**Kick-off: flying laser tag opponent**

Operators of outdoor laser tag fields want a target that dodges. We will build a small camera-piloted quadcopter that carries a hit-sensing infrared target for players on the ground. It flashes, beeps and fires back. We plan 300 a year at a middle price. Operators repair their own fleets, so a corner bent in a crash must be replaceable on site without soldering. Mechanical wear parts of the drives must stay available from us for five years.

**Targets**
- Ready to fly: 860 g. Target unit with its mounting: 40 g.
- Transport box: 460 x 400 x 210 mm inside, propellers fitted.
- Hover: 18 minutes on one pack, with a fifth of its charge left.
- Peak lift: 14 N at a single rotor. In a burst, all four together lift four times the weight.
- Camera: adjustable from level to at least 35 degrees up.
- The target senses shots from below, at least 30 degrees each way from straight down in a hover, and from behind.
- Use is on dry grass. A clumsy landing counts as 300 N on any one point that touches the ground.
- One action by hand cuts all power.

**It must fit**
- Operators' packs: 14.8 V, 5.2 Ah, 42 wide, 56 high, 124 long, 480 g, with XT60 plugs.
- Flight electronics on a 30.5 mm square, M3.
- Motors on a 16 mm circle, M3. Propellers with a 5 mm bore.
- Cameras 20 mm wide with M2 side screws.
- The fields' other carriers, which supply a target with 7.4 V: the target unit must run on that too.

We are a small light-alloy machine shop with a few printers. We have no fibre-composite sheet, and our printers run hard plastics only. One fitter assembles each craft by hand.

## Design

**What the brief turns into**

I size for 1.0 kg, because the pack alone weighs 480 g. That is 9.8 N in flight. The largest flight load on the frame is 14 N at one rotor. The largest ground load is 300 N on one contact point.

**1. Seven-inch propellers, as large as the box allows**

Ideal hover power falls as the propellers grow. Four 7-inch discs have 0.099 m² and need 9.8^1.5 / √(2 x 1.2 x 0.099) = 63 W. At an assumed 36% overall efficiency that is 175 W, or 12 A. Four fifths of 5.2 Ah then lasts about 21 minutes. Five-inch propellers need 1.4 times the power and last about 15 minutes. Eight-inch ones would make the craft 411 mm long with the same gap between discs, too long for the box.

The motors stand 232 mm apart across and 182 mm along. The discs clear each other by 4.2 mm front to rear and leave a 54 mm lane down the middle. The pack lies in that lane, 10 mm clear of the discs in plan.

**2. A frame whose corners come off**

A one-piece frame is lighter in screws, but one bent corner scraps it. I use four separate arms clamped between two plates. Each arm has a closed hole for its outer screw. Inboard, a fork straddles the inner screw and a stack screw. Cut the tie on the motor's plug, part the plug, take out the outer screw, loosen the other two, and the arm slides out. The motor unscrews from the arm and moves to the new one, or is replaced together with its half of the plug, so nothing is unsoldered.

The lower plate runs forward to the nose and the main plate back to the tail. They overlap in the middle, where they clamp the arms. A top plate on eight posts carries the pack.

**3. Aluminium, in two grades**

Carbon laminate would be lighter and would spring back further, but we have none.
- Arms: 7075-T6, 5.72 mm thick. At the outer screw hole, 14 N x 117.8 mm acts on 11.5 x 5.72² / 6 = 63 mm³, which gives 26 MPa. Flight is easy; crashes govern. A knock from below bends the arm over the plate's edge, at a lever of 112 mm, where it has no hole: 500 MPa x 78 mm³ / 112 mm gives about 350 N before it stays bent. With the channel I estimate 340 N, still to be tested. A channel that widens toward the motor, where the moment falls, saves mass.
- Plates: 6061-T6, which is soft enough to clinch nuts into. The lower and main plates are 2.28 mm, the top plate 1.9 mm and the camera plates 1.52 mm, all stock gauges.

**4. Drives we can keep supplying**

A complete bought motor is less work, but its bells and shafts vanish with the type. We make the base, bell, flux ring and shaft, and buy wound stators, magnets and bearings.
- Torque: 1800 rpm/V gives 5.3 mN m/A, so 35 A gives 0.186 N m. At 18,000 rpm that is 350 W. Ideal power for 14 N is 215 W, so the propeller must be 61% efficient.
- Burst: the flight controller limits the four motors together to 120 A, or 30 A each. That gives about 12 N a rotor and 48 N in all, 4.7 times the 10.2 N that the craft weighs with its leads.
- Gearing: none is needed at this speed.
- Bearings: two 684s, with outer rings pressed into the base. Lift passes from the shaft's end screw through the lower bearing to a land in the base. 14 N is small against a static rating of roughly 200 N.
- Shaft: it slides in the inner rings, so once the motor is off its arm, the rotor lifts off after one screw. An O-ring takes up the end play.

**5. The target is also the landing gear**

Legs under the motors would land more steadily, but they add mass and can block shots. The target hangs in the middle, and its mount takes the ground load. Two webs lead it to four feet under the arms' roots, so the print is mostly pressed. About 15.5 mm² of a front foot bears on the plate; if one took all 300 N, it would see about 19 MPa.

The craft settles on three screw heads 3 mm high. The lamps stand 0.2 mm proud of the face and stay 2.8 mm off flat ground.

The unit hangs nose-up by 9 degrees, so its face is level when the craft leans 9 degrees into forward flight. The belly sensor's lens starts 2.9 mm behind a 5.6 mm window, which gives 44 degrees each way. In a hover the worst direction, toward the tail, keeps 35. A second sensor looks backward.

**6. Camera between two flat plates**

The camera turns on two M2 side screws, pinched between nylon washers. A third screw runs in an arc slot whose ends stop it at level and at 40 degrees. The top plate is notched in front to clear the view.

**7. Power, leads and radio**

- Pack to speed controller: 12 AWG through the XT60 at the tail. Pulling that plug kills everything. The plug sits in a printed pocket under a tongue of the top plate.
- Motors: three 20 AWG leads along each arm, joined by a three-pole plug for 30 A lasting and 60 A peak. Leads soldered through would save about 28 g in all, but a damaged stator would then need a soldering iron on the field. A cable tie holds the speed controller's half to the arm.
- Target: 7.4 V from a small regulator on the flight controller's 9 V rail. It hangs at the tail on a rubber strip, which bends where a printed stalk would snap.
- Control antenna: a mast lifts its active part above the pack. The tip, at 183 mm, is the highest point of the craft.

**Making it at 300 a year**

- Plates: laser-cut, with nut holes drilled and M2 holes tapped. No moulds or dies.
- Arms: milled from one side, so all pockets open upward.
- Bases, bells, rings, shafts and cone washers: turned. Bases and bells are also milled, rings broached, shafts hardened and ground.
- Guards, bumper, tail mount, target housing and its mount: printed in PETG. Metal sleeves carry the screw clamp through guards and bumper, because plastic creeps.
- Pads and hanger: cut from 4 mm rubber sheet.
- Target board: etched and soldered FR4.

**Assembly and service**

1. Clinch the nuts, fit the short posts, and clamp the arms between the plates.
2. Build the motors. Fit them with their guards, four screws each.
3. Stack the speed controller and flight controller. Join the motors' plugs and tie them to the arms. Fit the transmitter, tail mount, plug, antennas and regulator.
4. Fit the camera cage, front posts, bumper and top plate.
5. Screw the target's mount to the lower plate. Swing the board into the housing tail first, and screw the housing to the mount.
6. Fit propellers, pads, label, pack and straps. Join the XT60 last.

To reach the arm screws, open the front strap and pull the target's three plugs, then take off the housing (three screws) and the mount (two).

**Check against the brief**

The model that follows lacks the target's sounder, processor, fuse and regulators, and one change named below, the target's lighter housing and mount. These, the buyer's answers, the costing, the supply of bought wear parts and the open tests hold up its release.

- 860 g: missed. I estimate about 1015 g without leads. The given pack and the aluminium frame are the cause. Question to the buyer: may it weigh that plus its leads, or fly on a pack lighter by 155 g and the weight of these? With 20 g assumed for them, that pack would hold 5.2 Ah x 305 / 480 = 3.3 Ah and, at the 9.4 A that 860 g draw, hover only about 17 minutes.
- Target unit 40 g: missed, about 45 g with board parts and leads, because its mount is also the landing gear. Housing and mount must together lose at least 5 g; how thin they can be under 300 N has to be worked out.
- Box: met, at 410 x 360 x 183 mm, or 193 mm high when it stands nose-down on its screw heads.
- Hover 18 minutes: 21 calculated at 1.0 kg, about 20 at 1.04 kg with leads; to be tested.
- 14 N at one rotor and four times the weight in a burst: to be tested.
- Camera 35 degrees: met, 40.
- Sensing 30 degrees from below: the view is met by geometry, 35 at worst; the sensor's range at that angle is to be tested. Sensing from behind: to be tested.
- Flashing, beeping and firing back: to be tested. Lamps and emitter are drawn; the sounder has its holes in the housing, but it, the processor, the fuse and the regulators must still be placed on the board.
- Landing 300 N: to be tested. I expect local damage in the housing's corners from about 400 N.
- Dry grass: not shown. With the craft nose-down on flat ground, the front propeller tips are only about 30 mm up. Question to the buyer: how tall is the grass? If it reaches them, the target's mount must become taller.
- Corner replaced without soldering: met for arm, guard, propeller and rotor, and through its plug for the whole motor. Spare motors leave us with their half of the plug soldered on, and spare arms with a cable tie.
- Five years of drive parts: met for bases, bells, rings and shafts. Bearings are a standard size, but five years' supply of them, of O-rings and of propellers isn't secured yet: we must stock them or get their makers' commitment.
- One action cuts all power: met, by pulling the XT60 apart, but with the propellers running the hand is then between the rear discs. Before anyone reaches in, the radio's arm switch, or the failsafe if the link is lost, must have stopped the motors; a yellow label on the tongue over the plug says "Stop motors, then unplug".
- Given interfaces: met in size; the target's circuit on 7.4 V is to be tested.
- Middle price: not costed; parts and hours have to be priced before release.

**Weak spots**

- A hard crash bends an arm for good.
- PETG guards are harder than a rubbery plastic and pass on more shock.
- The craft stands on a base 61 mm wide under a tall pack, and tips easily on a slope. With the propellers turning this can cut someone, so the manual allows starts and landings on level ground only, and keeps people back until the motors are stopped.
- The target's supply plug also fits its empty front socket, where it puts 7.4 V on a signal pin. A 2.2 kilohm resistor in that line holds the current to 7.4 / 2200 = 3.4 mA.

design.py (build123d, millimetres) builds the pieces and their assembly, and ends with product, the parts list, where each made piece names the folder of its shop programs. Its other words: bodies: what moves as one, the first standing still; joins: how the copies of a body hold; joints: a tree, each at 0 in the pose drawn; holds_by: the pair that keeps a setting, or hand, or load; stops: copies that meet at the end of a range; cables: drawn only; order: each copy with the way it comes from, and how far; show: about six seconds of the product at work; yearly: how many are made in a year; spec: the ratings, loads, sizes and flows of such a product; drives: what moves each axis; tools: tool points with their payload; balances: it walks, flies, swims or balances; tolerances: datums, sizes and fits that matter, by piece. Part 1 of 3:

FILE: design.py
"""Seven-inch FPV quadcopter with a laser tag target module under its belly. The nose points to -y."""
import functools
import math

from build123d import *


# ---- Frame
MOTOR_X, MOTOR_Y = 116, 91
PLATE_T, TOP_T, CHEEK_T = 2.28, 1.9, 1.52  # stock gauges
STANDOFF_L, FRONT_STANDOFF_L, STANDOFF_AF, STANDOFF_THREAD = 20, 28, 5, 8
ARM_T = FRONT_STANDOFF_L - STANDOFF_L - PLATE_T
LOWER_Z = 31
ARM_Z = LOWER_Z + PLATE_T
MAIN_Z = ARM_Z + ARM_T
DECK_Z = MAIN_Z + PLATE_T
TOP_Z = DECK_Z + STANDOFF_L
ROOF_Z = TOP_Z + TOP_T
M3_HOLE, M3_CORE, M2_HOLE, M2_CORE, CLINCH_HOLE, CLINCH_H = 3.2, 2.5, 2.2, 1.6, 4.2, 1.5
HALF_W, STANDOFF_X, NOSE_Y = 15.5, 12.2, -68.5
MIDDLE_Y, TAIL_Y = 30, 73  # standoffs in front of and behind the stack
OUTER_BOLT, INNER_BOLT, ARM_FIT = 117.8, 133, 3.1  # from the motor
MOTOR_PCD = 16  # 16 x 16 motor pattern, M3
SPIGOT_D, SPIGOT_H, ARM_EYE = 11, 0.8, 11.1  # the motor centres in the arm
STACK = 30.5  # 30.5 x 30.5 stack pattern, M3
ARM_ANGLE = math.degrees(math.atan2(MOTOR_Y - STACK / 2, MOTOR_X - STACK / 2))  # each arm points at its stack screw
STACK_BOLT, FORK_SPARE = math.hypot(MOTOR_Y - STACK / 2, MOTOR_X - STACK / 2), 0.4
# The arm is solid where it bends most. Toward the motor a channel in its top widens as the moment falls, which keeps it near a carbon arm's weight:
# it springs back from 340 N and 2.3 J on the guard, where a solid one would from 350 N and 2 J
CHANNEL, BRACES, PAD_CELL, TIP_CELL = [(-18, 4.4), (-86, 1.9)], (-27, -42), (8.2, 6), 17.2
BRACE_T, POCKET_FLOOR, POCKET_R = 0.9, 0.8, 1.3
VTX_PITCH, VTX_Y = 20, 55  # 20 x 20 pattern, M2
MOUNT_Y, MOUNT_GRIP, MOUNT_EDGE = 18, 3.5, 5.5  # the module mount has a screw in front and one behind
CONE_D, CONE_RIM, CONE_TOP, CONE_H, CONE_SEAT, CONE_BORE = 10.5, 0.6, 7, 4.5, 1.7, 5.7
PAD_SIDE = [(7, 10, 4), (-0.5, 8.8, 12), (-8.5, 11, 3.5)]  # outlines are corners: x, y, radius
PAD_TIP = (20.4, 0, 4)
ARM_SIDE = [(-18, 4.8, 26), (-122, 7.4, 6), (-142, 3.8, 1.5)]  # between the plates the root tapers as its moment falls
LOWER_SIDE = [(HALF_W, -71.7, 3), (HALF_W, -34.5, 16), (31.5, -20.5, 5.8), (19, -6, 10), (19, 6, 10), (32, 21, 5.8), (21, 27.5, 5.8), (12, MOUNT_Y + MOUNT_EDGE, 10)]
MAIN_SIDE = [(HALF_W, -34.5, 3.5), (HALF_W + 1, -27, 3), (31.5, -22.5, 5.8), (19, -6, 10), (19, 6, 10), (31.5, 22.5, 5.8), (HALF_W + 0.5, 28, 4), (HALF_W + 0.5, 77, 3.8)]
TOP_SIDE = [(8.3, -58, 8.2), (8.3, -72.3, 3.7), (16, -72.3, 3.7), (16, -36, 20), (21, -14, 8), (21, 14, 8), (16.5, 25, 8), (21, 33, 3), (21, 56, 3), (15.5, 62, 6), (16, 77, 3.8)]
TOP_TONGUE = [(8.5, 77, 2), (12, 97, 3), (3.5, 98.5, 3), (-0.5, 77, 4)]  # keeps the power plug in its pocket
PAD_W, PAD_L, PAD_T, PADS = 6, 18, 4, [(12.5, -54.5), (17.5, 0), (17.5, 44)]  # strips of 50 Shore A rubber on each side
NOSE_TIP = (0, -73.4, 40)
GUARD_RIM, GUARD_WAIST_Z, GUARD_H, GUARD_SEAT, GUARD_BORE = 2, 5, 9.5, 1.2, 6
LIMITER_D, LIMITER_HOLE = 4.5, 4.7  # a metal sleeve, bonded into guard and bumper, takes each screw's clamp
GUARD_HEEL = (-14.2, 4.5, 5)
GUARD_WAIST = [(18.5, 0, 1.5), (6.5, 5.6, 3), (-0.5, 4.6, 10), (-8.5, 5.4, 2.5), (-13.6, 2.8, 2)]
GUARD_RIDGE = [(17, 0, 0.6), (6, 2.4, 2), (-0.5, 2, 8), (-8, 2.4, 1.5), (-13, 1.6, 1)]
GUARD_TOP = [(-15, 7), (-6, GUARD_H - 0.2), (5.5, 5.2), (19, 2.8)]
BUMPER_T, BUMPER_LIP, BUMPER_LIP_X = 3, 3.4, 13.5
BUMPER_SIDE = [(0, -76.4, 40), (16.2, -73, 3), (16.2, -64.2, 3.5), (8.5, -64.2, 5), (0, -68.6, 3)]

# ---- Motor, heights from the arm's top. Its inside is that of a 12N14P outrunner
BELL_D, BELL_RIM, BELL_CEILING, SEAT_Z, BELL_SHOULDER = 28.5, 5.3, 16, 18.8, 5
BELL_BORE, BELL_HUB, BELL_LEDGE, BELL_BOSS, BELL_FILLET = 26.94, 11, 23.6, 8.6, 0.762  # the fillet is a stock cutter's
SERRATIONS, SERRATION_DEPTH, SERRATION_FROM = 18, 0.3, 3.2  # they bite into the propeller's hub
WINDOWS, WINDOW = 6, [(5.2, 0, 1.25), (11.2, -4.4, 1.5), (12.2, 0, 8), (11.2, 4.4, 1.5)]
RING_OD, RING_ID, RING_L, RIB_ID, RIB_W = 26.88, 24.36, 7, 23.7, 1.1  # a rib between each two magnets; the wall carries their flux at under 1.7 T
MAGNETS, MAGNET_ID, MAGNET_OD, MAGNET_ARC = 14, 22.4, 24.3, 20
TEETH, STATOR_D, STATOR_H, STATOR_Z, STATOR_BORE, YOKE_D, TOOTH_W, SHOE_T, SLOT_GAP = 12, 22, 7, 6.5, 11.04, 13.8, 1.8, 0.7, 1.3
COIL_LAYERS = [(7.1, 3.4, 9.8), (8.1, 3.9, 10.6), (9.1, 4.3, 10.2)]  # radius, width, height
BASE_D, BASE_T, BASE_COLLAR, BASE_TUBE, BASE_LAND = 21.4, 3.6, 12.4, 11, 7.8
BASE_H, BASE_EDGE, LEAD_IN = STATOR_Z + STATOR_H, 0.5, 0.3
RING_TOP = BASE_H  # ring and magnets stop on the bell's ledge
SCALLOP_R, SCALLOP_AT = 5.5, 12.1
BEARING_ID, BEARING_OD, BEARING_W, BEARING_RACE, BALL_CIRCLE, BALL_D = 4, 9, 4, 5.6, 6.4, 1.6  # 684
SEAT_D, JOURNAL_D = BEARING_OD - 0.006, BEARING_ID - 0.01  # the outer rings are pressed in (M6); the journal slides in the inner ones, which the O-ring preloads
SEAT_BAND = [-0.006, 0.003]  # 9 M6, about SEAT_D
BEARING_Z = (-0.5, 7.5)  # sunk, to give the bell's boss its length
BEARING_TOP = BEARING_Z[1] + BEARING_W
WASHER_OD, WASHER_ID, WASHER_T, ORING_GAP = 5.5, 4.1, 0.5, 0.8
COLLAR_D, COLLAR_T, COLLAR_Z = 6.5, 1.2, BEARING_TOP + WASHER_T + ORING_GAP
BOSS_Z = COLLAR_Z + COLLAR_T
SHAFT_D, SHAFT_PRESS, SHAFT_TOP, THREAD_Z = 5, 5.024, 33.2, 24.5  # M5 propeller shaft; s6 in the bell's H7
KNURL_L = 2.4  # the seat's ground upper part holds the shaft square, and a straight knurl below it takes the locknut's torque
HOLLOW_D, HOLLOW_L = 2.5, 18  # drilled from both ends
END_THREAD, END_CORE, END_THREAD_L = 2.5, 2.05, 6

# ---- Propeller, 7 x 4, three blades
BLADES, PROP_R, HUB_D, HUB_H, HUB_BORE = 3, 88.9, 13, 7, 5.1
NUT_FLANGE, NUT_FLANGE_T, NUT_THREAD, NUT_H = 11.8, 0.9, 4.3, 5.8  # low flanged M5 locknut
# radius, leading edge, trailing edge, height of the trailing edge, blade angle, thickness
BLADE_ROWS = [(4, 3.5, -3.5, 1.7, 27, 2.7), (10, 4.6, -5.4, 0.9, 29, 2.4), (17, 6.4, -7.5, -0.1, 30, 2), (24, 7.6, -8.3, -0.5, 29.5, 1.8), (32, 8.2, -8.1, -0.3, 26.5, 1.6), (41, 8.1, -7.4, 0, 22, 1.5),
              (50, 7.6, -6.6, 0.3, 18.5, 1.35), (60, 6.8, -5.7, 0.6, 15.5, 1.2), (70, 5.9, -4.8, 0.9, 13, 1.05), (80, 5, -3.9, 1.3, 11.5, 0.9), (90, 4.1, -3, 1.7, 10, 0.75)]
BLADE_CAMBER, TAIL_LAND = 0.04, 0.25
FOIL = [(0.03, 0.47), (0.12, 0.83), (0.3, 1), (0.55, 0.82), (0.8, 0.43), (1, 0)]  # share of the chord, share of the thickness
BLADE_TIP = [(0, -12, 0), (80, -12, 0), (85, -5, 0), (PROP_R, -3, 3), (PROP_R, 4, 6), (80, 6.5, 0), (80, 12, 0), (0, 12, 0)]
# name as seen from the front, side, end, sense seen from above, heading of a blade
ROTORS = [("front right", 1, -1, 1, 175), ("front left", -1, -1, -1, 35), ("rear left", -1, 1, 1, -85), ("rear right", 1, 1, -1, -57.5)]

# ---- Camera
CAMERA_W, CAMERA_H, CAMERA_Y, CAMERA_TILT, CAMERA_FACE, LENS_D, LENS_FRONT = 20, 19, -56, 40, 2.5, 14, 9.5  # micro camera, M2 side screws
CAMERA_Z = ARM_Z + FRONT_STANDOFF_L / 2
CAMERA_BACK, STOP_AT, STOP_SLOT = 10, 6, 2.3  # a second screw runs in an arc slot, whose ends stop the tilt
FRICTION_T = 0.3
CHEEK_X = CAMERA_W / 2 + FRICTION_T
TAB_Y, TAB_L, TAB_H, TAB_LEAD, TAB_PLAY = -61.5, 6, 1.8, 0.7, 0.16
# A screw through the top plate draws each camera plate up tight, by a square nut in a T-slot
CAGE_Y, CAGE_WEB, CAGE_SCREW_L = -42.5, 1.6, 5  # the same screw as in the camera's sides
CAGE_NUT_W, CAGE_NUT_T, CAGE_NUT_PLAY = 4, 1.2, 0.2  # DIN 562 M2
PILOT_AT, PILOT_LEAN, PILOT_STEM = (-6.6, -70.8), -6, 4.5

# ---- Stack, radios and tail
BOARD_T, GROMMET_D, GROMMET_NECK, GROMMET_LIP, SPACER_H = 1.6, 5.6, 4, 2, 2
GROMMET_H = BOARD_T + 2 * GROMMET_LIP
ESC_Z = DECK_Z + CLINCH_H + GROMMET_LIP
FC_Z = ESC_Z + GROMMET_H + SPACER_H
ESC_W, ESC_L, FC_W = 41, 42, 37
PHASE_X, PHASE_Y, POWER_X, POWER_Y = 19, (2, 5.5, 9), 5.5, 22
CAP_D, CAP_L, CAP_Y = 10, 16, 26
SH_W, SH_PLUG_W, CAMERA_PLUG = 10, 9, (4.2, 5, 3.2)  # JST SH, eight pins; 1.25 mm pitch, three pins
VTX_W, VTX_T, VTX_LIFT = 25, 1.2, 3
VTX_Z = DECK_Z + VTX_LIFT
RX_SIZE, RX_AT, CHIP_H = (11, 18, 3), (1, 2.5), 1.2
FC_PAD_AT, FC_PAD_PITCH = 16.5, 2.4
XT_W, XT_H, XT_MALE, XT_FEMALE, XT_PITCH, XT_AT, XT_YAW = 8.2, 15.6, 25, 11, 7.2, (5.3, 83.4), -10  # XT60H
XT_GRIP, XT_GRIP_DEPTH, XT_PLAY, XT_WALL, XT_LEADS = (10, 15), 0.7, 0.15, 2.4, 4.8  # the finger grips in its flats, which the pocket's ribs enter
TAIL_FLOOR, TAIL_PLAY, SLEEVE_D, SLEEVE_BORE, GLUE_GAP = 1.6, 0.2, 9.2, 6.1, 0.1
TAIL_SOLE = [(STANDOFF_X, 72.5, 0), (11, 88, 0), (1, 91.5, 2), (-7, 91.5, 1), (-7, 83, 0), (-STANDOFF_X, 83, 0), (-STANDOFF_X, 72.5, 0)]
BULKHEAD = [(14, 75.5, 0), (11, 85, 0), (-12, 85, 2), (-14.5, 75.5, 0)]
LEAD_WAY, LEAD_WAY_X = (4.8, 8.2), -4.7
XT_Z = TOP_Z - XT_PLAY - XT_H / 2
ANTENNA_AT, ANTENNA_D, ANTENNA_STEM, ANTENNA_GRIP, ANTENNA_L = (-7.5, 79, 55), 12, 5, 6, 25
# The control link's antenna: a half-wave sleeve dipole for 2.4 GHz, upright on a springy mast that lifts it clear of frame, pack and video antenna
MAST_AT, MAST_LEAN, MAST_D, MAST_L, MAST_BOSS, DIPOLE = (-14.8, 80.5, 50), 3, 4, 75, 8.6, [(4.6, 28), (2.2, 30)]  # sleeve and whip: diameter, length
MAST_FOOT, COAX_WAY, COAX_WAY_W = (-23, 75, 83, 10), (-21, 71), 3
ADAPTER_L, ADAPTER_W, ADAPTER_H, ADAPTER_R, ADAPTER_YAW = 28, 7.6, 5.5, 2, 129
ADAPTER_AT = (-1.1, 101.8, DECK_Z + TAIL_FLOOR - ADAPTER_H / 2)
# The adapter hangs below the power plug on a strip of 80 Shore A rubber, which spares its leads, gives way to a finger or the ground, and keeps it under the propellers;
# the strip's two ends
HANGER_W, HANGER_HEAD, SHRINK, SHRINK_T = 4.6, (10, 3), (7, 17), 0.4  # the sleeve that is shrunk over both: from, to
HANGER_ASIDE = (ADAPTER_W - HANGER_W) / 2  # flush with the adapter's rear side
TIE_W, TIE_T, TIE_HEAD, LEAD_TIE_Y, LEAD_ROOM = 2.5, 1, (3.5, 4.5), 88, 2.8
LABEL_W, LABEL_L, LABEL_T, LABEL_Y = 7, 25, 0.2, 1  # on the top plate's tongue, over the power plug
# A three-pole plug on each arm joins the motor's leads, so that a motor is replaced without soldering. Its halves meet at PHASE_PLUG_X from the motor
PHASE_PLUG_X, PHASE_PLUG_L, PHASE_SOCKET_L, PHASE_REACH = -58, 13, 15, 7.5
PHASE_PLUG_W, PHASE_PLUG_H, PHASE_PIN, PHASE_ARM_W = 19, 8, 5.5, 12.2  # the last is the arm's width under the tie

# ---- Pack and straps
PACK_W, PACK_L, PACK_H, PACK_Y, PACK_R = 42, 124, 56, -2, 2
PACK_Z = ROOF_Z + PAD_T
PACK_TOP = PACK_Z + PACK_H
FOAM_W, FOAM_H, FOAM_R, FOAM_T, FOAM_Z = 30, 42, 13, 1.5, 29
FOLD_W, FOLD_DEPTH = 0.5, 0.2
STRAP_W, STRAP_T, STRAP_Y = 20, 1.5, 44  # the rear strap
BALANCE_PINS, BALANCE_PITCH, BALANCE_L, BALANCE_T, BALANCE_Y = 5, 2.5, 7.5, 4.1, 24  # JST XH

# ---- Target module, heights from its outer bottom face
MODULE_TILT = 9
NOSE_W, NOSE_FRONT, NOSE_CHAMFER, SHOULDER_Y, BODY_W, BODY_REAR, NOTCH_X, NOTCH_Y = 35, -43, 2, -22, 55, 19.5, 16.5, 16
EAR_W, EAR_L, EAR_Y, SCREW_X, FRONT_SCREW_Y, FRONT_POST_D = 69, 10.5, -3, 30.5, -32, 7.2
HOUSING_H, LID_T, WALL, FLOOR = 14, 1.6, 1.6, 1.2
EAR_R, SHOULDER_BLEND, SEAM = 0.8, 1, 0.3
LAMPS, LAMP_HOLE, WINDOW_Y, WINDOW_W = [(0, -20.7), (-16.5, 3), (16.5, 3)], 6.4, -2.3, 5.6
LED_L, LAMP_OUT = 8.6, 0.2  # T-1 3/4, the 5 mm LED's case; the team LEDs sit on the board, and their domes end at the face that the craft lands on
PCB_T, PCB_Z, PCB_GAP, PCB_NOTCH_W, PCB_NOTCH_Y = 1, LED_L - LAMP_OUT, 0.4, 7.6, -27.5
PCB_SCREWS, PCB_HOLE, POST_D, PILOT_HOLE = [(-11, -26), (11, -26), (-8, 7), (8, 7)], 2.4, 5, 1.9
PLUG_GRIP, PLUG_ROOM = 0.04, 0.2  # by which a plug is wider than its socket, and the wall's opening on each side
PH_PITCH, PH_END, PH_H, PH_REACH, PH_BACK, PH_HOLE = 2, 3.9, 4.8, 6.25, 1.35, 0.75  # JST PH, side entry
PH_HEAD, PH_CAVITY = 2.4, 0.8
# what each pin carries, x, y of the wall, the way it faces
SOCKETS = {"sensor": (("HIT3", "GND", "+3V3"), -10.8, NOSE_FRONT, -1), "pilot": (("RETURN", "DATA3", "GND", "+5V"), 9.4, NOSE_FRONT, -1),
           "supply": (("VIN", None, "GND"), 0, BODY_REAR, 1), "fire": (("TRIGGER", "GND"), 21.5, NOTCH_Y, 1)}  # the supply's plug is too wide for the fire socket
SWING, SWING_ROOM = 15, (0.2, 1)  # the rear sockets are flush with the wall, so the board swings in, tail first; room below and above them
USB_X, USB_OPENING, REAR_EYE_X = -17.5, (12.4, 6.6), 9.5  # USB-C plug room
USB_PEG_HOLE, USB_PEG_PITCH, USB_PEG_BACK = 0.65, 5.78, 6.28  # GCT USB4110
REAR_WALL = BODY_REAR - WALL - 0.2
REAR_EYE_Y = REAR_WALL - 2.4
EMITTER_Z, EMITTER_OUT = 5.8, 4
EMITTER_BACK = NOSE_FRONT - EMITTER_OUT + LED_L
EYE_PAD, EYE_LIFT = 5, 1.6  # a square of foam tape on the board holds the belly sensor close behind its window
LAMP_PITCH, EYE_PITCH, EYE_LEADS, PIN_HOLE = 1.27, 2.54, 6.5, 0.9  # for 0.5 square leads
EMITTER_PADS, WIRE_HOLE = {"IR_K": (5.6, -29.5), "IR_A": (-5.6, -29.5)}, 0.8  # cathode, anode
RESISTOR_SIZE, RESISTOR_AT = (2, 1.25, 0.5), (-11, -31)  # in the line HIT3, as the supply's plug also fits the sensor socket
INSERT_D, INSERT_L, INSERT_FLOOR, INSERT_BOSS, M3_CLEAR = 4, 3, 2, 7.6, 3.4
CONE_PILOT, CONE_PILOT_H, CONE_PILOT_PLAY = 5.7, 0.6, 0.15  # a cone round each screw centres the lid
# The module is the landing gear. Two webs lead a landing to four feet under the arms' roots, so that the print is pressed, not pulled
WEB_Y, WEB_T, FRONT_WEB_X, WEB_X, FOOT_X, HEAD_ROOM, RAIL_W = 12.2, 3, 25, 26.5, 18.6, 2.2, 3.6
PILLAR_D, PILLAR_BORE, GUSSET_T, GUSSET_X, GUSSET_DROP = 10, 6.2, 2.4, 23.2, 5
TUNNEL_H, TUNNEL_LEAD, BRIDGE_W, BRIDGE_T = 6, 1, 6, 2.8  # the strap is drawn tight under a bridge on each side
LID_TOP = HOUSING_H + LID_T
MODULE_SCREWS = [(0, FRONT_SCREW_Y), (-SCREW_X, EAR_Y), (SCREW_X, EAR_Y)]

# ---- Places
ON_FLOOR = (Align.CENTER, Align.CENTER, Align.MIN)
FLIP = Rot(180, 0, 0)
UP, DOWN, FORE, AFT, LEFT, RIGHT = (0, 0, 1), (0, 0, -1), (0, -1, 0), (0, 1, 0), (-1, 0, 0), (1, 0, 0)
CORNERS = [(side, end) for _, side, end, _, _ in ROTORS]
ARMS = [Pos(side * MOTOR_X, end * MOTOR_Y) * Rot(0, 0, end * (ARM_ANGLE if side > 0 else 180 - ARM_ANGLE)) for side, end in CORNERS]
MOTORS = [arm * Pos(0, 0, MAIN_Z) for arm in ARMS]
MOTOR_PLUGS = [motor * Pos(PHASE_PLUG_X, 0, 0) for motor in MOTORS]
MODULE = Pos(0, 0, BODY_REAR * math.sin(math.radians(MODULE_TILT))) * Rot(-MODULE_TILT, 0, 0)
PCB = MODULE * Pos(0, 0, PCB_Z + PCB_T) * Rot(0, 180, 0)
CAMERA = Pos(0, CAMERA_Y, CAMERA_Z)
XT60 = Pos(*XT_AT, XT_Z) * Rot(0, 0, XT_YAW)
ADAPTER = Pos(*ADAPTER_AT) * Rot(0, 0, ADAPTER_YAW)
MAST = Pos(*MAST_AT) * Rot(0, MAST_LEAN, 0)
PILOT = Pos(*PILOT_AT, ARM_Z)


def spot(place, x=0, y=0, z=0):
    return tuple((place * Pos(x, y, z)).position)


def square(pitch, y=0):
    return [(side * pitch / 2, y + end * pitch / 2) for side, end in CORNERS]


def pair(x, y):
    return [(-x, y), (x, y)]


OUTER_BOLTS = [spot(arm, -OUTER_BOLT)[:2] for arm in ARMS]
INNER_BOLTS = [spot(arm, -INNER_BOLT)[:2] for arm in ARMS]
STACK_BOLTS = square(STACK)
VTX_BOLTS = square(VTX_PITCH, VTX_Y)
MOUNT_BOLTS = [(0, -MOUNT_Y), (0, MOUNT_Y)]
MOTOR_BOLTS = square(MOTOR_PCD / math.sqrt(2))
FRONT_POSTS = pair(STANDOFF_X, NOSE_Y)
MIDDLE_POSTS, TAIL_POSTS = pair(STANDOFF_X, -MIDDLE_Y) + pair(STANDOFF_X, MIDDLE_Y), pair(STANDOFF_X, TAIL_Y)
POSTS = MIDDLE_POSTS + TAIL_POSTS
TAB_SLOTS, CAGE_BOLTS = (pair(CHEEK_X + CHEEK_T / 2, y) for y in (TAB_Y, CAGE_Y))


# ---- Sketch helpers
def outline(corners):
    """A polygon through (x, y, radius) corners."""
    with BuildSketch() as sketch:
        Polygon(*[corner[:2] for corner in corners], align=None)
        for x, y, *radius in corners:
            if radius and radius[0]:
                fillet(sketch.vertices().sort_by_distance((x, y, 0))[0], radius[0])
    return sketch.sketch


def both_sides(half):
    """Corners at x >= 0, and their mirror images."""
    return half + [(-x, *rest) for x, *rest in reversed(half) if x]


def both_edges(half):
    """Corners at y >= 0, and their mirror images."""
    return half + [(x, -y, *rest) for x, y, *rest in reversed(half) if y]


def section(corners):
    """A (radius, height) outline, ready to revolve about z."""
    return Plane.XZ * outline(corners)


def shifted(corners, x=0, y=0, mirrored=False):
    return [(x + (-a if mirrored else a), y + b, *rest) for a, b, *rest in corners]


ARM_HOLES = {M3_HOLE: MOTOR_BOLTS, ARM_FIT: [(-OUTER_BOLT, 0)], ARM_EYE: [(0, 0)]}
LOWER_HOLES = {M3_HOLE: OUTER_BOLTS + INNER_BOLTS + STACK_BOLTS + FRONT_POSTS, CLINCH_HOLE: MOUNT_BOLTS}
MAIN_HOLES = {CLINCH_HOLE: OUTER_BOLTS + INNER_BOLTS + STACK_BOLTS, M3_HOLE: POSTS, 2: VTX_BOLTS}  # the last are tapped M2
TOP_HOLES = {M3_HOLE: FRONT_POSTS + POSTS, M2_HOLE: CAGE_BOLTS, 4: STACK_BOLTS}  # the last clear the stack screws' tips
TAB_SLOT = (CHEEK_T + TAB_PLAY, TAB_L + TAB_PLAY, 0.2)
CENTRE_VENT = [(0, -10, 2), (10, 0, 2), (0, 10, 2), (-10, 0, 2)]
NOSE_VENT, NOSE_VENT_Y = (14, 6), -27.5


def pocket_in(cell):
    """The pocket between ribs that run from corner to corner of cell."""
    with BuildSketch() as pocket:
        Polygon(*cell, align=None)
        offset(amount=-BRACE_T / 2)
        fillet(pocket.vertices(), POCKET_R)
    return pocket.sketch


def arm_pockets():
    """One in the pad's tip, and the channel, whose wide end two braces keep stiff in twist."""
    (neck_x, neck_y), (end_x, end_y) = CHANNEL
    pad_x, pad_y = PAD_CELL
    first, second = ((x, side * (neck_y + (end_y - neck_y) * (x - neck_x) / (end_x - neck_x))) for x, side in zip(BRACES, (-1, 1)))
    cells = [[(pad_x, -pad_y), (TIP_CELL, 0), (pad_x, pad_y)], [(-pad_x, pad_y), (neck_x, neck_y), first, (-pad_x, -pad_y)],
             [(neck_x, neck_y), second, first], [second, (end_x, end_y), (end_x, -end_y), first]]
    with BuildSketch() as pockets:
        for cell in cells:
            add(pocket_in(cell))
    return pockets.sketch


@functools.cache
def make_arm():
    with BuildPart() as arm:
        extrude(outline(both_edges([PAD_TIP, *PAD_SIDE, *ARM_SIDE])), ARM_T)
        with BuildSketch():
            for d, places in ARM_HOLES.items():
                with Locations(*places):
                    Circle(d / 2)
            SlotCenterPoint((ARM_SIDE[-1][0], 0), (FORK_SPARE - STACK_BOLT, 0), ARM_FIT)  # the fork slides off the inner and the stack screw
        extrude(amount=ARM_T, mode=Mode.SUBTRACT)
        with Locations((0, 0, ARM_T - LEAD_IN)):
            Cone(ARM_EYE / 2, ARM_EYE / 2 + LEAD_IN, LEAD_IN, align=ON_FLOOR, mode=Mode.SUBTRACT)
        extrude(Pos(0, 0, POCKET_FLOOR) * arm_pockets(), ARM_T, UP, mode=Mode.SUBTRACT)
    return arm.part


@functools.cache
def make_lower_plate():
    drop = [(0.6, -10, 1.3), (3.6, 1.5, 2), (0, 4.5, 2), (-3.2, 1.5, 2)]
    with BuildPart() as plate:
        extrude(outline(both_sides([NOSE_TIP, *LOWER_SIDE])), PLATE_T)
        with BuildSketch():
            for d, places in LOWER_HOLES.items():
                with Locations(*places):
                    Circle(d / 2)
            with Locations(*TAB_SLOTS):
                RectangleRounded(*TAB_SLOT)
            add(outline(both_sides([(0, -66.5, 3), (7, -61.5, 2), (2.4, -45.5, 2)])))
            add(outline(shifted(drop, 7.4, -39)))
            add(outline(shifted(drop, -7.4, -39, mirrored=True)))
            add(outline(CENTRE_VENT))
            with Locations((0, NOSE_VENT_Y)):
                SlotOverall(*NOSE_VENT)
        extrude(amount=PLATE_T, mode=Mode.SUBTRACT)
    return plate.part


@functools.cache
def make_main_plate():
    with BuildPart() as plate:
        extrude(outline(both_sides(MAIN_SIDE)), PLATE_T)
        with BuildSketch():
            for d, places in MAIN_HOLES.items():
                with Locations(*places):
                    Circle(d / 2)
            add(outline(CENTRE_VENT))
            for y, width, length in ((-25, 15, 12), (30, 15, 22), (VTX_Y, 14, 22), (73, 14, 3)):  # vents
                with Locations((0, y)):
                    RectangleRounded(width, length, min(3, length / 2 - 0.1))
            with Locations(*pair(11.3, VTX_Y)):
                SlotOverall(13, 4, rotation=90)
        extrude(amount=PLATE_T, mode=Mode.SUBTRACT)
    return plate.part


@functools.cache
def make_top_plate():
    with BuildPart() as plate:
        extrude(outline(TOP_SIDE + TOP_TONGUE + shifted(TOP_SIDE[::-1], mirrored=True)), TOP_T)
        with BuildSketch():
            for d, places in TOP_HOLES.items():
                with Locations(*places):
                    Circle(d / 2)
            with Locations(*TAB_SLOTS):
                RectangleRounded(*TAB_SLOT)
            for y, width, length in ((-41, 15, 22), (0, 22, 47), (0, 28, 22), (30.5, 15, 8), (47, 28, 19), (64, 17, 9)):  # vents
                with Locations((0, y)):
                    RectangleRounded(width, length, 3)
        extrude(amount=TOP_T, mode=Mode.SUBTRACT)
    return plate.part


@functools.cache
def make_camera_plate():
    """Flat: x runs along the craft, y is the height above the pivot."""
    edge, front, back = FRONT_STANDOFF_L / 2, TAB_Y - TAB_L / 2, TAB_Y + TAB_L / 2
    tab = [(front, edge + TAB_H - TAB_LEAD), (front + TAB_LEAD, edge + TAB_H), (back - TAB_LEAD, edge + TAB_H), (back, edge + TAB_H - TAB_LEAD)]
    half = [*tab, (back, edge - 1, 0.7), (back + 1.6, edge - 1, 0.7), (back + 1.6, edge, 0)]
    rear = [(-37, edge, 1), (-37, edge - 5, 2), (-45, 0, 9), (-46, -7, 9), (-51, -edge, 2)]
    spare = math.degrees((STOP_SLOT - 2) / 2 / STOP_AT)  # by which the slot's round ends pass the M2 screw
    with BuildPart() as plate:
        extrude(outline(half + rear + [(x, -y, *radius) for x, y, *radius in reversed(half)]), CHEEK_T)
        with BuildSketch():
            with Locations((CAMERA_Y, 0)):
                Circle(M2_HOLE / 2)
            with BuildLine(mode=Mode.PRIVATE):
                sweep_of_stop = CenterArc((CAMERA_Y, 0), STOP_AT, spare - CAMERA_TILT, CAMERA_TILT - 2 * spare)
            SlotArc(sweep_of_stop, STOP_SLOT)
            with Locations((CAGE_Y, edge)):
                RectangleRounded(M2_HOLE, 2 * (CAGE_SCREW_L - TOP_T + 0.6), 0.5)
            with Locations((CAGE_Y, edge - CAGE_WEB)):
                RectangleRounded(CAGE_NUT_W + CAGE_NUT_PLAY, CAGE_NUT_T + CAGE_NUT_PLAY, 0.1, align=(Align.CENTER, Align.MAX))
        extrude(amount=CHEEK_T, mode=Mode.SUBTRACT)
    return plate.part


def make_standoff(length):
    with BuildPart() as post:
        with BuildSketch():
            RegularPolygon(STANDOFF_AF / 2, 6, major_radius=False)
            Circle(M3_CORE / 2, mode=Mode.SUBTRACT)
        extrude(amount=length)
        with Locations((0, 0, 0), (0, 0, length - STANDOFF_THREAD)):
            Cylinder(1.5, STANDOFF_THREAD, align=ON_FLOOR, mode=Mode.SUBTRACT)  # M3
    return post.part


@functools.cache
def make_cone_washer():
    with BuildPart() as cone:
        revolve(section([(M3_HOLE / 2, 0), (CONE_D / 2, 0), (CONE_D / 2, CONE_RIM), (CONE_TOP / 2, CONE_H), (CONE_BORE / 2, CONE_H), (CONE_BORE / 2, CONE_SEAT), (M3_HOLE / 2, CONE_SEAT)]), Axis.Z)
    return cone.part


@functools.cache
def make_motor_guard():
    """A skid under the arm's pad; z runs away from the arm."""
    sole = outline(both_edges([PAD_TIP, *PAD_SIDE, GUARD_HEEL]))
    with BuildPart() as guard:
        extrude(sole, GUARD_RIM)
        loft([Pos(0, 0, GUARD_RIM) * sole, Pos(0, 0, GUARD_WAIST_Z) * outline(both_edges(GUARD_WAIST)), Pos(0, 0, GUARD_H) * outline(both_edges(GUARD_RIDGE))])
        with BuildSketch(Plane.XZ):
            with BuildLine():
                heel, peak, hollow, toe = GUARD_TOP
                ThreePointArc(peak, hollow, toe)
                Polyline(toe, (toe[0], 12), (heel[0], 12), heel, peak)
            make_face()
        extrude(amount=15, both=True, mode=Mode.SUBTRACT)
        with Locations(*MOTOR_BOLTS):
            Cylinder(LIMITER_HOLE / 2, GUARD_SEAT, align=ON_FLOOR, mode=Mode.SUBTRACT)
            with Locations((0, 0, GUARD_SEAT)):
                Cylinder(GUARD_BORE / 2, GUARD_H, align=ON_FLOOR, mode=Mode.SUBTRACT)
    return guard.part


@functools.cache
def make_nose_bumper():
    """z = 0 is the lower plate's underside; a lip wraps its nose."""
    nose = [(0, NOSE_TIP[1] - 0.1, 40), (BUMPER_LIP_X, -72.1), (BUMPER_LIP_X, -80), (20, -80), (20, -55)]
    with BuildPart() as bumper:
        extrude(Pos(0, 0, -BUMPER_T) * outline(both_sides(BUMPER_SIDE)), BUMPER_T + BUMPER_LIP)
        chamfer(bumper.faces().sort_by(Axis.Z)[0].edges(), 0.5)
        extrude(outline(both_sides(nose)), BUMPER_LIP, mode=Mode.SUBTRACT)
        with BuildSketch(Plane.XZ):
            with Locations((0, BUMPER_LIP - 48.1)):
                Circle(48)
        extrude(amount=80, mode=Mode.INTERSECT)
        with Locations(*FRONT_POSTS):
            Cylinder(LIMITER_HOLE / 2, 2 * BUMPER_T + 1, mode=Mode.SUBTRACT)
    return bumper.part


@functools.cache
def make_guard_sleeve():
    return tube(LIMITER_D, M3_HOLE, GUARD_SEAT)


@functools.cache
def make_bumper_sleeve():
    return tube(LIMITER_D, M3_HOLE, BUMPER_T)


def plug_holder(height):
    """Along the power plug's y. The plug drops in from above: a shoulder takes its push, and two ribs its pull."""
    half, (first, last), floor = XT_W / 2 + XT_PLAY, XT_GRIP, XT_Z - XT_H / 2 - DECK_Z
    rib = half - XT_GRIP_DEPTH
    pocket = [(XT_LEADS / 2, -12), (XT_LEADS / 2, -XT_PLAY), (half, -XT_PLAY), (half, first + XT_PLAY), (rib, first + XT_PLAY), (rib, last)]
    with BuildPart() as block:
        extrude(Plane.YZ * outline([(-XT_WALL, 0), (6, 0), (last - XT_PLAY, last - XT_PLAY - 6), (last - XT_PLAY, height), (-XT_WALL, height)]), half + XT_WALL, both=True)
    with BuildPart() as room:
        extrude(Pos(0, 0, floor) * outline(both_sides(pocket)), height)
    return block.part, room.part


@functools.cache
def make_tail_mount():
    # A bulkhead on the rear standoffs that holds the plug, the adapter's hanger and both antennas
    height, (mast_x, mast_y, mast_z), (stem_x, stem_y, stem_z) = STANDOFF_L - TAIL_PLAY, MAST_AT, ANTENNA_AT
    holder, pocket = (Pos(*XT_AT) * Rot(0, 0, XT_YAW) * shape for shape in plug_holder(height))
    foot_x, foot_front, foot_rear, foot_h = MAST_FOOT
    with BuildPart() as mount:
        extrude(outline(TAIL_SOLE), TAIL_FLOOR)
        extrude(outline(BULKHEAD), height)
        add(holder)
        with Locations(*TAIL_POSTS):
            Cylinder(SLEEVE_D / 2, height, align=ON_FLOOR)
        extrude(outline([(foot_x, foot_front, 1), (mast_x, foot_front), (mast_x, foot_rear), (foot_x, foot_rear, 2)]), foot_h, UP)
        with Locations((mast_x, mast_y)):
            Cylinder(MAST_BOSS / 2, height, align=ON_FLOOR)
        with Locations(Pos(0, 0, -DECK_Z) * MAST):
            Cylinder(MAST_D / 2 + GLUE_GAP, height, align=ON_FLOOR, mode=Mode.SUBTRACT)
        with BuildSketch(Plane.XY.offset(TAIL_FLOOR)):
            SlotCenterPoint([(a + b) / 2 for a, b in zip(COAX_WAY, MAST_AT)], COAX_WAY, COAX_WAY_W)  # passes the U.FL plug
        extrude(amount=mast_z - DECK_Z - TAIL_FLOOR + GLUE_GAP, mode=Mode.SUBTRACT)
        with Locations((LEAD_WAY_X + (HANGER_W + TIE_T) / 2 + TAIL_PLAY / 2, LEAD_TIE_Y)):
            Box(TIE_T + TAIL_PLAY, TIE_W + 2 * TAIL_PLAY, TAIL_FLOOR, align=ON_FLOOR, mode=Mode.SUBTRACT)  # for the cable tie
        with BuildSketch(Plane.XZ.offset(-stem_y - ANTENNA_GRIP)):
            with Locations((stem_x, stem_z - DECK_Z)):
                Circle(ANTENNA_STEM / 2 + GLUE_GAP)
        extrude(amount=ANTENNA_GRIP, mode=Mode.SUBTRACT)
        with BuildSketch(Plane.XZ.offset(-stem_y - ANTENNA_GRIP)):
            with Locations((stem_x + 1, stem_z - DECK_Z)):
                Circle(1.5)  # passes the U.FL plug
            with Locations((LEAD_WAY_X, TAIL_FLOOR + LEAD_WAY[1] / 2)):
                Rectangle(*LEAD_WAY)  # passes the module's supply plug, and then the hanger
        extrude(amount=ANTENNA_GRIP + stem_y - TAIL_Y, mode=Mode.SUBTRACT)
        add(pocket, mode=Mode.SUBTRACT)
        with Locations(*TAIL_POSTS):
            Cylinder(SLEEVE_BORE / 2, STANDOFF_L, align=ON_FLOOR, mode=Mode.SUBTRACT)
    return mount.part


@functools.cache
def make_adapter_hanger():
    """Its head hooks in front of the bulkhead, and its end lies along the adapter's top."""
    (head_w, head_l), face, turn = HANGER_HEAD, BULKHEAD[0][1], math.radians(ADAPTER_YAW)
    end_x, end_y, _ = spot(ADAPTER, SHRINK[1] - HANGER_W / 2, -HANGER_ASIDE)
    knee = (LEAD_WAY_X, end_y + (LEAD_WAY_X - end_x) * math.tan(turn))
    with BuildPart() as hanger:
        with BuildSketch():
            for start, end in (((LEAD_WAY_X, face), knee), (knee, (end_x, end_y))):
                SlotCenterPoint([(a + b) / 2 for a, b in zip(start, end)], end, HANGER_W)
            with Locations((LEAD_WAY_X - HANGER_W / 2, face)):
                Rectangle(head_w, head_l, align=(Align.MIN, Align.MAX))
        extrude(amount=PAD_T)
    return hanger.part


def make_adapter_sleeve():
    side, top = ADAPTER_W / 2, ADAPTER_H / 2
    bundle = outline([(-side, -top, ADAPTER_R), (side, -top, ADAPTER_R), (side, top - 1), (HANGER_W - side, top + PAD_T), (-side, top + PAD_T)])
    with BuildPart() as sleeve:
        with BuildSketch(Plane.YZ.offset(SHRINK[0])):
            offset(bundle, SHRINK_T)
            add(bundle, mode=Mode.SUBTRACT)
        extrude(amount=SHRINK[1] - SHRINK[0])
    return sleeve.part


def make_lead_tie():
    """Round the tail mount's sole, the hanger and the adapter's leads; its tail is cut off."""
    bundle = outline(both_sides([(HANGER_W / 2, 0), (HANGER_W / 2, TAIL_FLOOR + PAD_T + LEAD_ROOM)]))
    with BuildPart() as tie:
        with BuildSketch(Plane.XZ):
            offset(bundle, TIE_T)
            with Locations((-HANGER_W / 2, PAD_T)):
                RectangleRounded(*TIE_HEAD, 0.5, align=(Align.MAX, Align.CENTER))
            add(bundle, mode=Mode.SUBTRACT)
        extrude(amount=TIE_W / 2, both=True)
    return tie.part


@functools.cache
def make_battery_pad():
    # Non-slip rubber that keeps the pack off the screw heads and the vents
    with BuildPart() as pad:
        with BuildSketch():
            RectangleRounded(PAD_W, PAD_L, 2)
        extrude(amount=PAD_T)
    return pad.part


# ---- Motor
@functools.cache
def make_motor_base():
    seat, land, lower_floor = SEAT_D / 2, BASE_LAND / 2, BEARING_Z[0] + BEARING_W
    spigot = [(seat, LEAD_IN - SPIGOT_H), (seat + LEAD_IN, -SPIGOT_H), (SPIGOT_D / 2 - LEAD_IN, -SPIGOT_H), (SPIGOT_D / 2, LEAD_IN - SPIGOT_H), (SPIGOT_D / 2, 0)]
    outside = [(BASE_D / 2, 0), (BASE_D / 2, BASE_T - BASE_EDGE), (BASE_D / 2 - BASE_EDGE, BASE_T), (BASE_COLLAR / 2, BASE_T), (BASE_COLLAR / 2, STATOR_Z), (BASE_TUBE / 2, STATOR_Z), (BASE_TUBE / 2, BASE_H - LEAD_IN), (BASE_TUBE / 2 - LEAD_IN, BASE_H)]
    inside = [(seat + LEAD_IN, BASE_H), (seat, BASE_H - LEAD_IN), (seat, BEARING_Z[1]), (land, BEARING_Z[1]), (land, lower_floor), (seat, lower_floor)]
    with BuildPart() as base:
        revolve(section(spigot + outside + inside), Axis.Z)
        with PolarLocations(SCALLOP_AT, 4):
            Cylinder(SCALLOP_R, BASE_T, align=ON_FLOOR, mode=Mode.SUBTRACT)
        with Locations(*MOTOR_BOLTS):
            Cylinder(1.5, BASE_T, align=ON_FLOOR, mode=Mode.SUBTRACT)  # M3
    return base.part


BELL_INSIDE = [(BELL_BORE / 2 + 0.2, BELL_RIM), (BELL_BORE / 2, BELL_RIM + 0.2), (BELL_BORE / 2, RING_TOP), (BELL_LEDGE / 2, RING_TOP)]
BELL_CROWN = SEAT_Z - 0.5


@functools.cache
def make_bell():
    outside = [(BELL_HUB / 2, SEAT_Z), (BELL_HUB / 2 + 0.5, BELL_CROWN), (BELL_D / 2, BELL_CROWN, BELL_SHOULDER), (BELL_D / 2, BELL_RIM + LEAD_IN), (BELL_D / 2 - LEAD_IN, BELL_RIM)]
    boss = [(BELL_LEDGE / 2, BELL_CEILING, BELL_FILLET), (BELL_BOSS / 2, BELL_CEILING, BELL_FILLET), (BELL_BOSS / 2, BOSS_Z), (SHAFT_D / 2 + LEAD_IN, BOSS_Z), (SHAFT_D / 2, BOSS_Z + LEAD_IN), (SHAFT_D / 2, SEAT_Z)]
    flank = [(0, SEAT_Z - SERRATION_DEPTH), (SERRATION_DEPTH + 0.1, SEAT_Z + 0.1)]
    with BuildPart() as groove:
        extrude(Plane.YZ * outline(both_sides(flank)), BELL_HUB / 2, RIGHT)
        revolve(Plane.YZ * outline([*flank, (0, SEAT_Z + 0.1)]), Axis.Z, 180)
    with BuildPart() as bell:
        revolve(section(BELL_INSIDE + boss + outside), Axis.Z)
        with BuildSketch(Plane.XY.offset(BELL_CEILING - 0.8)):
            with PolarLocations(0, WINDOWS):
                add(outline(WINDOW))
        extrude(amount=5, mode=Mode.SUBTRACT)
        with PolarLocations(SERRATION_FROM, SERRATIONS):
            add(groove.part, mode=Mode.SUBTRACT)
    return bell.part


RIB_ANGLES = [360 * (k + 0.5) / MAGNETS + MAGNET_ARC / 2 for k in range(MAGNETS)]


@functools.cache
def make_flux_ring():
    """Its ribs space the magnets. The bell's skirt below it takes the putty that balances the rotor, to grade G6.3."""
    with BuildPart() as ring:
        revolve(section([(RIB_ID / 2, 0), (RING_OD / 2, 0), (RING_OD / 2, RING_L - LEAD_IN), (RING_OD / 2 - LEAD_IN, RING_L), (RIB_ID / 2, RING_L)]), Axis.Z)
        with BuildSketch():
            Circle(RING_ID / 2)
            with PolarLocations(RING_ID / 2, MAGNETS, RIB_ANGLES[0]):
                Rectangle(2, RIB_W, mode=Mode.SUBTRACT)
        extrude(amount=RING_L, mode=Mode.SUBTRACT)
    return ring.part


@functools.cache
def make_shaft():
    foot, journal, stem = BEARING_Z[0], JOURNAL_D / 2, SHAFT_D / 2
    bore = [(END_CORE / 2, foot + END_THREAD_L), (END_THREAD / 2, foot + END_THREAD_L), (END_THREAD / 2, foot)]
    outside = [(journal - LEAD_IN, foot), (journal, foot + LEAD_IN), (journal, COLLAR_Z), (COLLAR_D / 2, COLLAR_Z), (COLLAR_D / 2, BOSS_Z), (SHAFT_PRESS / 2, BOSS_Z), (SHAFT_PRESS / 2, SEAT_Z - LEAD_IN), (stem, SEAT_Z),
               (stem, SHAFT_TOP - 0.6), (stem - 0.6, SHAFT_TOP)]
    hollow = [(HOLLOW_D / 2, SHAFT_TOP), (HOLLOW_D / 2, SHAFT_TOP - HOLLOW_L), (END_CORE / 2, SHAFT_TOP - HOLLOW_L - 0.3 * (HOLLOW_D - END_CORE))]
    with BuildPart() as shaft:
        revolve(section(bore + outside + hollow), Axis.Z)
    return shaft.part


def tube(outer, inner, length):
    with BuildPart() as ring:
        with BuildSketch():
            Circle(outer / 2)
            Circle(inner / 2, mode=Mode.SUBTRACT)
        extrude(amount=length)
    return ring.part


@functools.cache
def make_shaft_washer():
    return tube(WASHER_OD, WASHER_ID, WASHER_T)


def make_stator_core():
    with BuildPart() as core:
        with BuildSketch():
            Circle(STATOR_D / 2)
            Circle(STATOR_D / 2 - SHOE_T, mode=Mode.SUBTRACT)
            with PolarLocations(STATOR_D / 2, TEETH, 180 / TEETH):
                Rectangle(3, SLOT_GAP, mode=Mode.SUBTRACT)
            with PolarLocations((YOKE_D + STATOR_D - SHOE_T) / 4, TEETH):
                Rectangle((STATOR_D - YOKE_D) / 2, TOOTH_W)
            Circle(YOKE_D / 2)
            Circle(STATOR_BORE / 2, mode=Mode.SUBTRACT)
        extrude(amount=STATOR_H)
    return core.part


def make_winding():
    with BuildPart() as coil:
        for radius, width, height in COIL_LAYERS:
            with BuildSketch(Plane.YZ.offset(radius)):
                with Locations((0, STATOR_H / 2)):
                    SlotOverall(height, width, rotation=90)
                    Rectangle(TOOTH_W, STATOR_H, mode=Mode.SUBTRACT)
            extrude(amount=1)
    with BuildPart() as winding:
        with PolarLocations(0, TEETH):
            add(coil.part)
        with BuildSketch(Plane.XY.offset(-0.9)):
            Circle(7.7)  # the links from coil to coil
            Circle(6.6, mode=Mode.SUBTRACT)
        extrude(amount=0.6)
    return winding.part


def make_magnet():
    with BuildPart() as magnet:
        revolve(section([(MAGNET_ID / 2, 0), (MAGNET_OD / 2, 0), (MAGNET_OD / 2, STATOR_H), (MAGNET_ID / 2, STATOR_H)]), Axis.Z, MAGNET_ARC)
    return magnet.part


def make_outer_ring():
    """With its shields, and its balls as one ring."""
    out, race, top = BEARING_OD / 2, BEARING_RACE / 2 + 0.01, BEARING_W
    with BuildPart() as ring:
        revolve(section([(race, 0.3), (3.7, 0.3), (3.7, 0), (out - 0.2, 0), (out, 0.2), (out, top - 0.2), (out - 0.2, top), (3.7, top), (3.7, top - 0.3), (race, top - 0.3)]), Axis.Z)
        with Locations((0, 0, top / 2)):
            Torus(BALL_CIRCLE / 2, BALL_D / 2)
    return ring.part


def make_inner_ring():
    with BuildPart() as ring:
        add(tube(BEARING_RACE, BEARING_ID, BEARING_W))
        with Locations((0, 0, BEARING_W / 2)):
            Torus(BALL_CIRCLE / 2, BALL_D / 2 + 0.01, mode=Mode.SUBTRACT)
    return ring.part


def make_o_ring():
    with BuildPart() as ring:
        Torus(2.5, 0.5)
    return ring.part


# ---- Propeller
def aerofoil(row, hand):
    """A cambered section with a round nose and a thin trailing edge."""
    radius, lead, trail, height, angle, thickness = row
    chord = lead - trail

    def point(s, fullness, side):
        middle = height + chord * (1 - s) * math.tan(math.radians(angle)) + 4 * BLADE_CAMBER * chord * s * (1 - s)
        return radius, hand * (lead - chord * s), middle + side * (thickness * fullness + TAIL_LAND * s * (1 - fullness)) / 2
    points = [*[point(*station, 1) for station in FOIL[::-1]], point(0, 0, 0), *[point(*station, -1) for station in FOIL]]
    along = [-math.sqrt(s) for s, _ in FOIL[::-1]] + [0] + [math.sqrt(s) for s, _ in FOIL]
    return Face(Wire([Edge.make_spline([Vector(p) for p in points], parameters=along), Edge.make_line(points[-1], points[0])]))

def make_propeller(hand):
    """hand 1 turns anticlockwise, seen from above."""
    with BuildPart() as blade:
        loft([aerofoil(row, hand) for row in BLADE_ROWS])
        extrude(outline([(x, hand * y, r) for x, y, r in BLADE_TIP]), 15, both=True, mode=Mode.INTERSECT)
    with BuildPart() as prop:
        Cone(HUB_D / 2, HUB_D / 2 - 0.08, HUB_H, align=ON_FLOOR)
        with PolarLocations(0, BLADES):
            add(blade.part)
        Cylinder(HUB_BORE / 2, HUB_H, align=ON_FLOOR, mode=Mode.SUBTRACT)
    return prop.part


# ---- Target module
def module_plan(inset=0.0, chamfer=NOSE_CHAMFER, radius=0.0):
    """The housing's corners without its ears, set in from the outer walls."""
    nose, body, front = NOSE_W / 2 - inset, BODY_W / 2 - inset, NOSE_FRONT + inset
    shoulder = SHOULDER_Y + inset * math.tan(math.radians(22.5))
    side = [(nose - chamfer, front, 0), (nose, front + chamfer, 0), (nose, shoulder, radius), (body, shoulder + body - nose, 0)]
    rear = [(body, NOTCH_Y - inset, max(2 - inset, 0.3)), (NOTCH_X - inset, NOTCH_Y - inset, radius), (NOTCH_X - inset, BODY_REAR - inset, 0), (-body, BODY_REAR - inset, 0)]
    return side + rear + shifted(side[::-1], mirrored=True)


def lid_plan():
    with BuildSketch() as plan:
        add(outline(module_plan(radius=SHOULDER_BLEND)))
        with Locations((0, EAR_Y)):
            RectangleRounded(EAR_W, EAR_L, EAR_R)
    return plan.sketch


def ph_width(pins):
    return PH_END + PH_PITCH * (pins - 1)


def socket_row(name):
    """Where the middle of a socket's row of pins lies in the module. The front ones stand behind their wall."""
    _, x, wall, way = SOCKETS[name]
    return x, wall - way * (PH_REACH + (WALL + 0.2) * (way < 0))


def socket_place(name):
    """z = 0 on the board's face, and the mouth toward -y."""
    return MODULE * Pos(*socket_row(name), PCB_Z) * Rot(0, 0, 90 + 90 * SOCKETS[name][3]) * Rot(0, 180, 0)


def row(count, pitch, x=0, y=0):
    return [(x + pitch * (k - (count - 1) / 2), y) for k in range(count)]


def contact(name, net):
    """Where the lead for that net enters the socket's plug."""
    nets = SOCKETS[name][0]
    return spot(socket_place(name), row(len(nets), PH_PITCH)[nets.index(net)][0], PH_CAVITY - PH_HEAD - PH_REACH, PH_H / 2)


@functools.cache
def make_module_housing():
    with BuildPart() as housing:
        extrude(lid_plan(), HOUSING_H, UP)
        chamfer(housing.faces().sort_by(Axis.Z)[-1].edges(), SEAM)
        extrude(Pos(0, 0, FLOOR) * outline(module_plan(WALL, 0.6)), HOUSING_H, mode=Mode.SUBTRACT)
        with Locations(MODULE_SCREWS[0]):
            Cylinder(FRONT_POST_D / 2, HOUSING_H, align=ON_FLOOR)
        with Locations(*PCB_SCREWS):
            Cylinder(POST_D / 2, PCB_Z, align=ON_FLOOR)
            with Locations((0, 0, 0.8)):
                Cylinder(PILOT_HOLE / 2, PCB_Z, align=ON_FLOOR, mode=Mode.SUBTRACT)
        with Locations(*MODULE_SCREWS):
            with Locations((0, 0, HOUSING_H)):
                Cone(CONE_PILOT / 2, CONE_PILOT / 2 - CONE_PILOT_H, CONE_PILOT_H, align=ON_FLOOR)
            Cylinder(M3_CLEAR / 2, LID_TOP, align=ON_FLOOR, mode=Mode.SUBTRACT)
        with BuildSketch():
            with Locations(*LAMPS):
                Circle(LAMP_HOLE / 2)
            with Locations((0, WINDOW_Y)):
                Rectangle(WINDOW_W, WINDOW_W)
        extrude(amount=FLOOR, mode=Mode.SUBTRACT)
        for nets, x, wall, way in SOCKETS.values():
            below, above = (PLUG_ROOM + room * (way > 0) for room in SWING_ROOM)
            with Locations((x, wall - way * WALL / 2, PCB_Z - PH_H - below)):
                Box(ph_width(len(nets)) + 2 * PLUG_ROOM, WALL, below + PH_H + above, align=ON_FLOOR, mode=Mode.SUBTRACT)
        with BuildSketch(Plane.XZ.offset(-NOSE_FRONT)):
            with Locations((0, EMITTER_Z)):
                Circle(2.6)
        extrude(amount=-WALL, mode=Mode.SUBTRACT)
        with BuildSketch(Plane.XZ.offset(-BODY_REAR)):
            with Locations((USB_X, PCB_Z - 1.6)):
                RectangleRounded(*USB_OPENING, 2)
            with Locations((REAR_EYE_X, PCB_Z - 1.8)):
                Rectangle(7, 4)
        extrude(amount=WALL, mode=Mode.SUBTRACT)
        with BuildSketch(Plane.YZ.offset(BODY_W / 2)):  # sound holes
            with Locations(*row(2, 4, 9, 4)):
                Rectangle(2, 4)
        extrude(amount=-WALL, mode=Mode.SUBTRACT)
    return housing.part


@functools.cache
def make_module_mount():
    """The housing's lid. Two webs and two screwed pillars bear on the lower plate; rails tie the ears to the webs, and bridges between these take the strap."""
    frame, seat, under, boss_top = MODULE.inverse(), LOWER_Z - MOUNT_GRIP, LID_TOP + TUNNEL_H, HOUSING_H + INSERT_FLOOR + INSERT_L
    pillars = [frame * Pos(*bolt) for bolt in MOUNT_BOLTS]
    gusset = [(WEB_Y, 0), (2 * MOUNT_Y, 0), (WEB_Y + WEB_T / 2, LOWER_Z - GUSSET_DROP), (WEB_Y, LOWER_Z - GUSSET_DROP)]
    bridge = shifted([(-BRIDGE_W, 0), (-TUNNEL_LEAD, 0), (0, TUNNEL_LEAD), (0, BRIDGE_T), (-BRIDGE_W, BRIDGE_T)], WEB_X, under)
    with BuildPart() as mount:  # all above the lid
        extrude(section(bridge), BODY_REAR, both=True)
        mirror(about=Plane.YZ)
        with Locations(*pair((BODY_W - RAIL_W) / 2, 0)):
            Box(RAIL_W, 2 * BODY_REAR, boss_top, align=ON_FLOOR)
        for end, half in ((-1, FRONT_WEB_X), (1, WEB_X)):
            web = [(half, 0), (half, LOWER_Z), (FOOT_X, LOWER_Z), (FOOT_X - HEAD_ROOM, LOWER_Z - HEAD_ROOM)]
            split(bisect_by=Plane(frame * Plane((0, end * WEB_Y, 0), z_dir=(0, end, 0)).location), keep=Keep.BOTTOM)
            extrude(frame * Pos(0, end * WEB_Y) * section(both_sides(web)), WEB_T / 2, both=True)
        for side in (-1, 1):
            extrude(frame * Pos(side * GUSSET_X, 0) * (Plane.YZ * outline(gusset)), GUSSET_T / 2, both=True)
        extrude(Pos(0, 0, LID_TOP) * outline(module_plan()), LOWER_Z, Plane(frame).z_dir, mode=Mode.INTERSECT)
        with Locations(*pillars):
            Cylinder(PILLAR_D / 2, LOWER_Z, align=ON_FLOOR)
        with Locations((0, FRONT_SCREW_Y)):
            Box(INSERT_BOSS - 1, PILLAR_D, boss_top, align=(Align.CENTER, Align.MIN, Align.MIN))  # a rib from the front screw to its pillar
        split(bisect_by=Plane.XY.offset(HOUSING_H))
        extrude(Pos(0, 0, HOUSING_H) * lid_plan(), LID_T, UP)
        with Locations(*[(x, y, HOUSING_H) for x, y in MODULE_SCREWS]):
            Cylinder(INSERT_BOSS / 2, INSERT_FLOOR + INSERT_L, align=ON_FLOOR)
            Cylinder(M3_HOLE / 2, INSERT_FLOOR, align=ON_FLOOR, mode=Mode.SUBTRACT)
            Cone(CONE_PILOT / 2 + CONE_PILOT_PLAY, M3_HOLE / 2, (CONE_PILOT - M3_HOLE) / 2 + CONE_PILOT_PLAY, align=ON_FLOOR, mode=Mode.SUBTRACT)
            with Locations((0, 0, INSERT_FLOOR)):  # the screw draws the insert onto this shoulder
                Cylinder(INSERT_D / 2, INSERT_L, align=ON_FLOOR, mode=Mode.SUBTRACT)
        with Locations(*pillars):
            Cylinder(PILLAR_BORE / 2, seat, align=ON_FLOOR, mode=Mode.SUBTRACT)
            Cylinder(M3_CLEAR / 2, LOWER_Z, align=ON_FLOOR, mode=Mode.SUBTRACT)
    return mount.part


def board_plan():
    """The board's corners in the module, with a notch for the front screw's post."""
    front = NOSE_FRONT + WALL + PCB_GAP
    return module_plan(WALL + PCB_GAP, 0.6, 1) + [(-PCB_NOTCH_W / 2, front, 0), (-PCB_NOTCH_W / 2, PCB_NOTCH_Y, 3), (PCB_NOTCH_W / 2, PCB_NOTCH_Y, 3), (PCB_NOTCH_W / 2, front, 0)]


BOARD_HOLES = {PCB_HOLE: PCB_SCREWS, PH_HOLE: [p for name in SOCKETS for p in row(len(SOCKETS[name][0]), PH_PITCH, *socket_row(name))],
               PIN_HOLE: [p for lamp in LAMPS for p in row(4, LAMP_PITCH, *lamp)] + row(3, EYE_PITCH, 0, WINDOW_Y + EYE_LEADS),
               WIRE_HOLE: list(EMITTER_PADS.values()), USB_PEG_HOLE: row(2, USB_PEG_PITCH, USB_X, REAR_WALL - USB_PEG_BACK)}


@functools.cache
def make_module_board():
    # It lies parts down in the module, so its x is the module's -x
    with BuildPart() as board:
        with BuildSketch():
            add(outline(shifted(board_plan(), mirrored=True)))
            for d, places in BOARD_HOLES.items():
                with Locations(*shifted(places, mirrored=True)):
                    Circle(d / 2, mode=Mode.SUBTRACT)
        extrude(amount=PCB_T)
    return board.part


def make_socket(pins):
    with BuildPart() as socket:
        with Locations((0, (PH_BACK - PH_REACH) / 2, 0)):
            Box(ph_width(pins), PH_REACH + PH_BACK, PH_H, align=ON_FLOOR)
        with Locations((0, 2.5 - PH_REACH, PH_H / 2)):
            Box(ph_width(pins) - 1.1, 5, PH_H - 1.2, mode=Mode.SUBTRACT)
        with Locations((0, 2 - PH_REACH, PH_H)):
            Box(ph_width(pins) - 4.6, 4, 1.4, mode=Mode.SUBTRACT)  # keyway
        with Locations(*row(pins, PH_PITCH)):
            with Locations((0, 0, -1.5)):
                Cylinder(0.3, 3)
            with Locations((0, -3, PH_H / 2)):
                Box(0.5, 4, 0.5)
    return socket.part
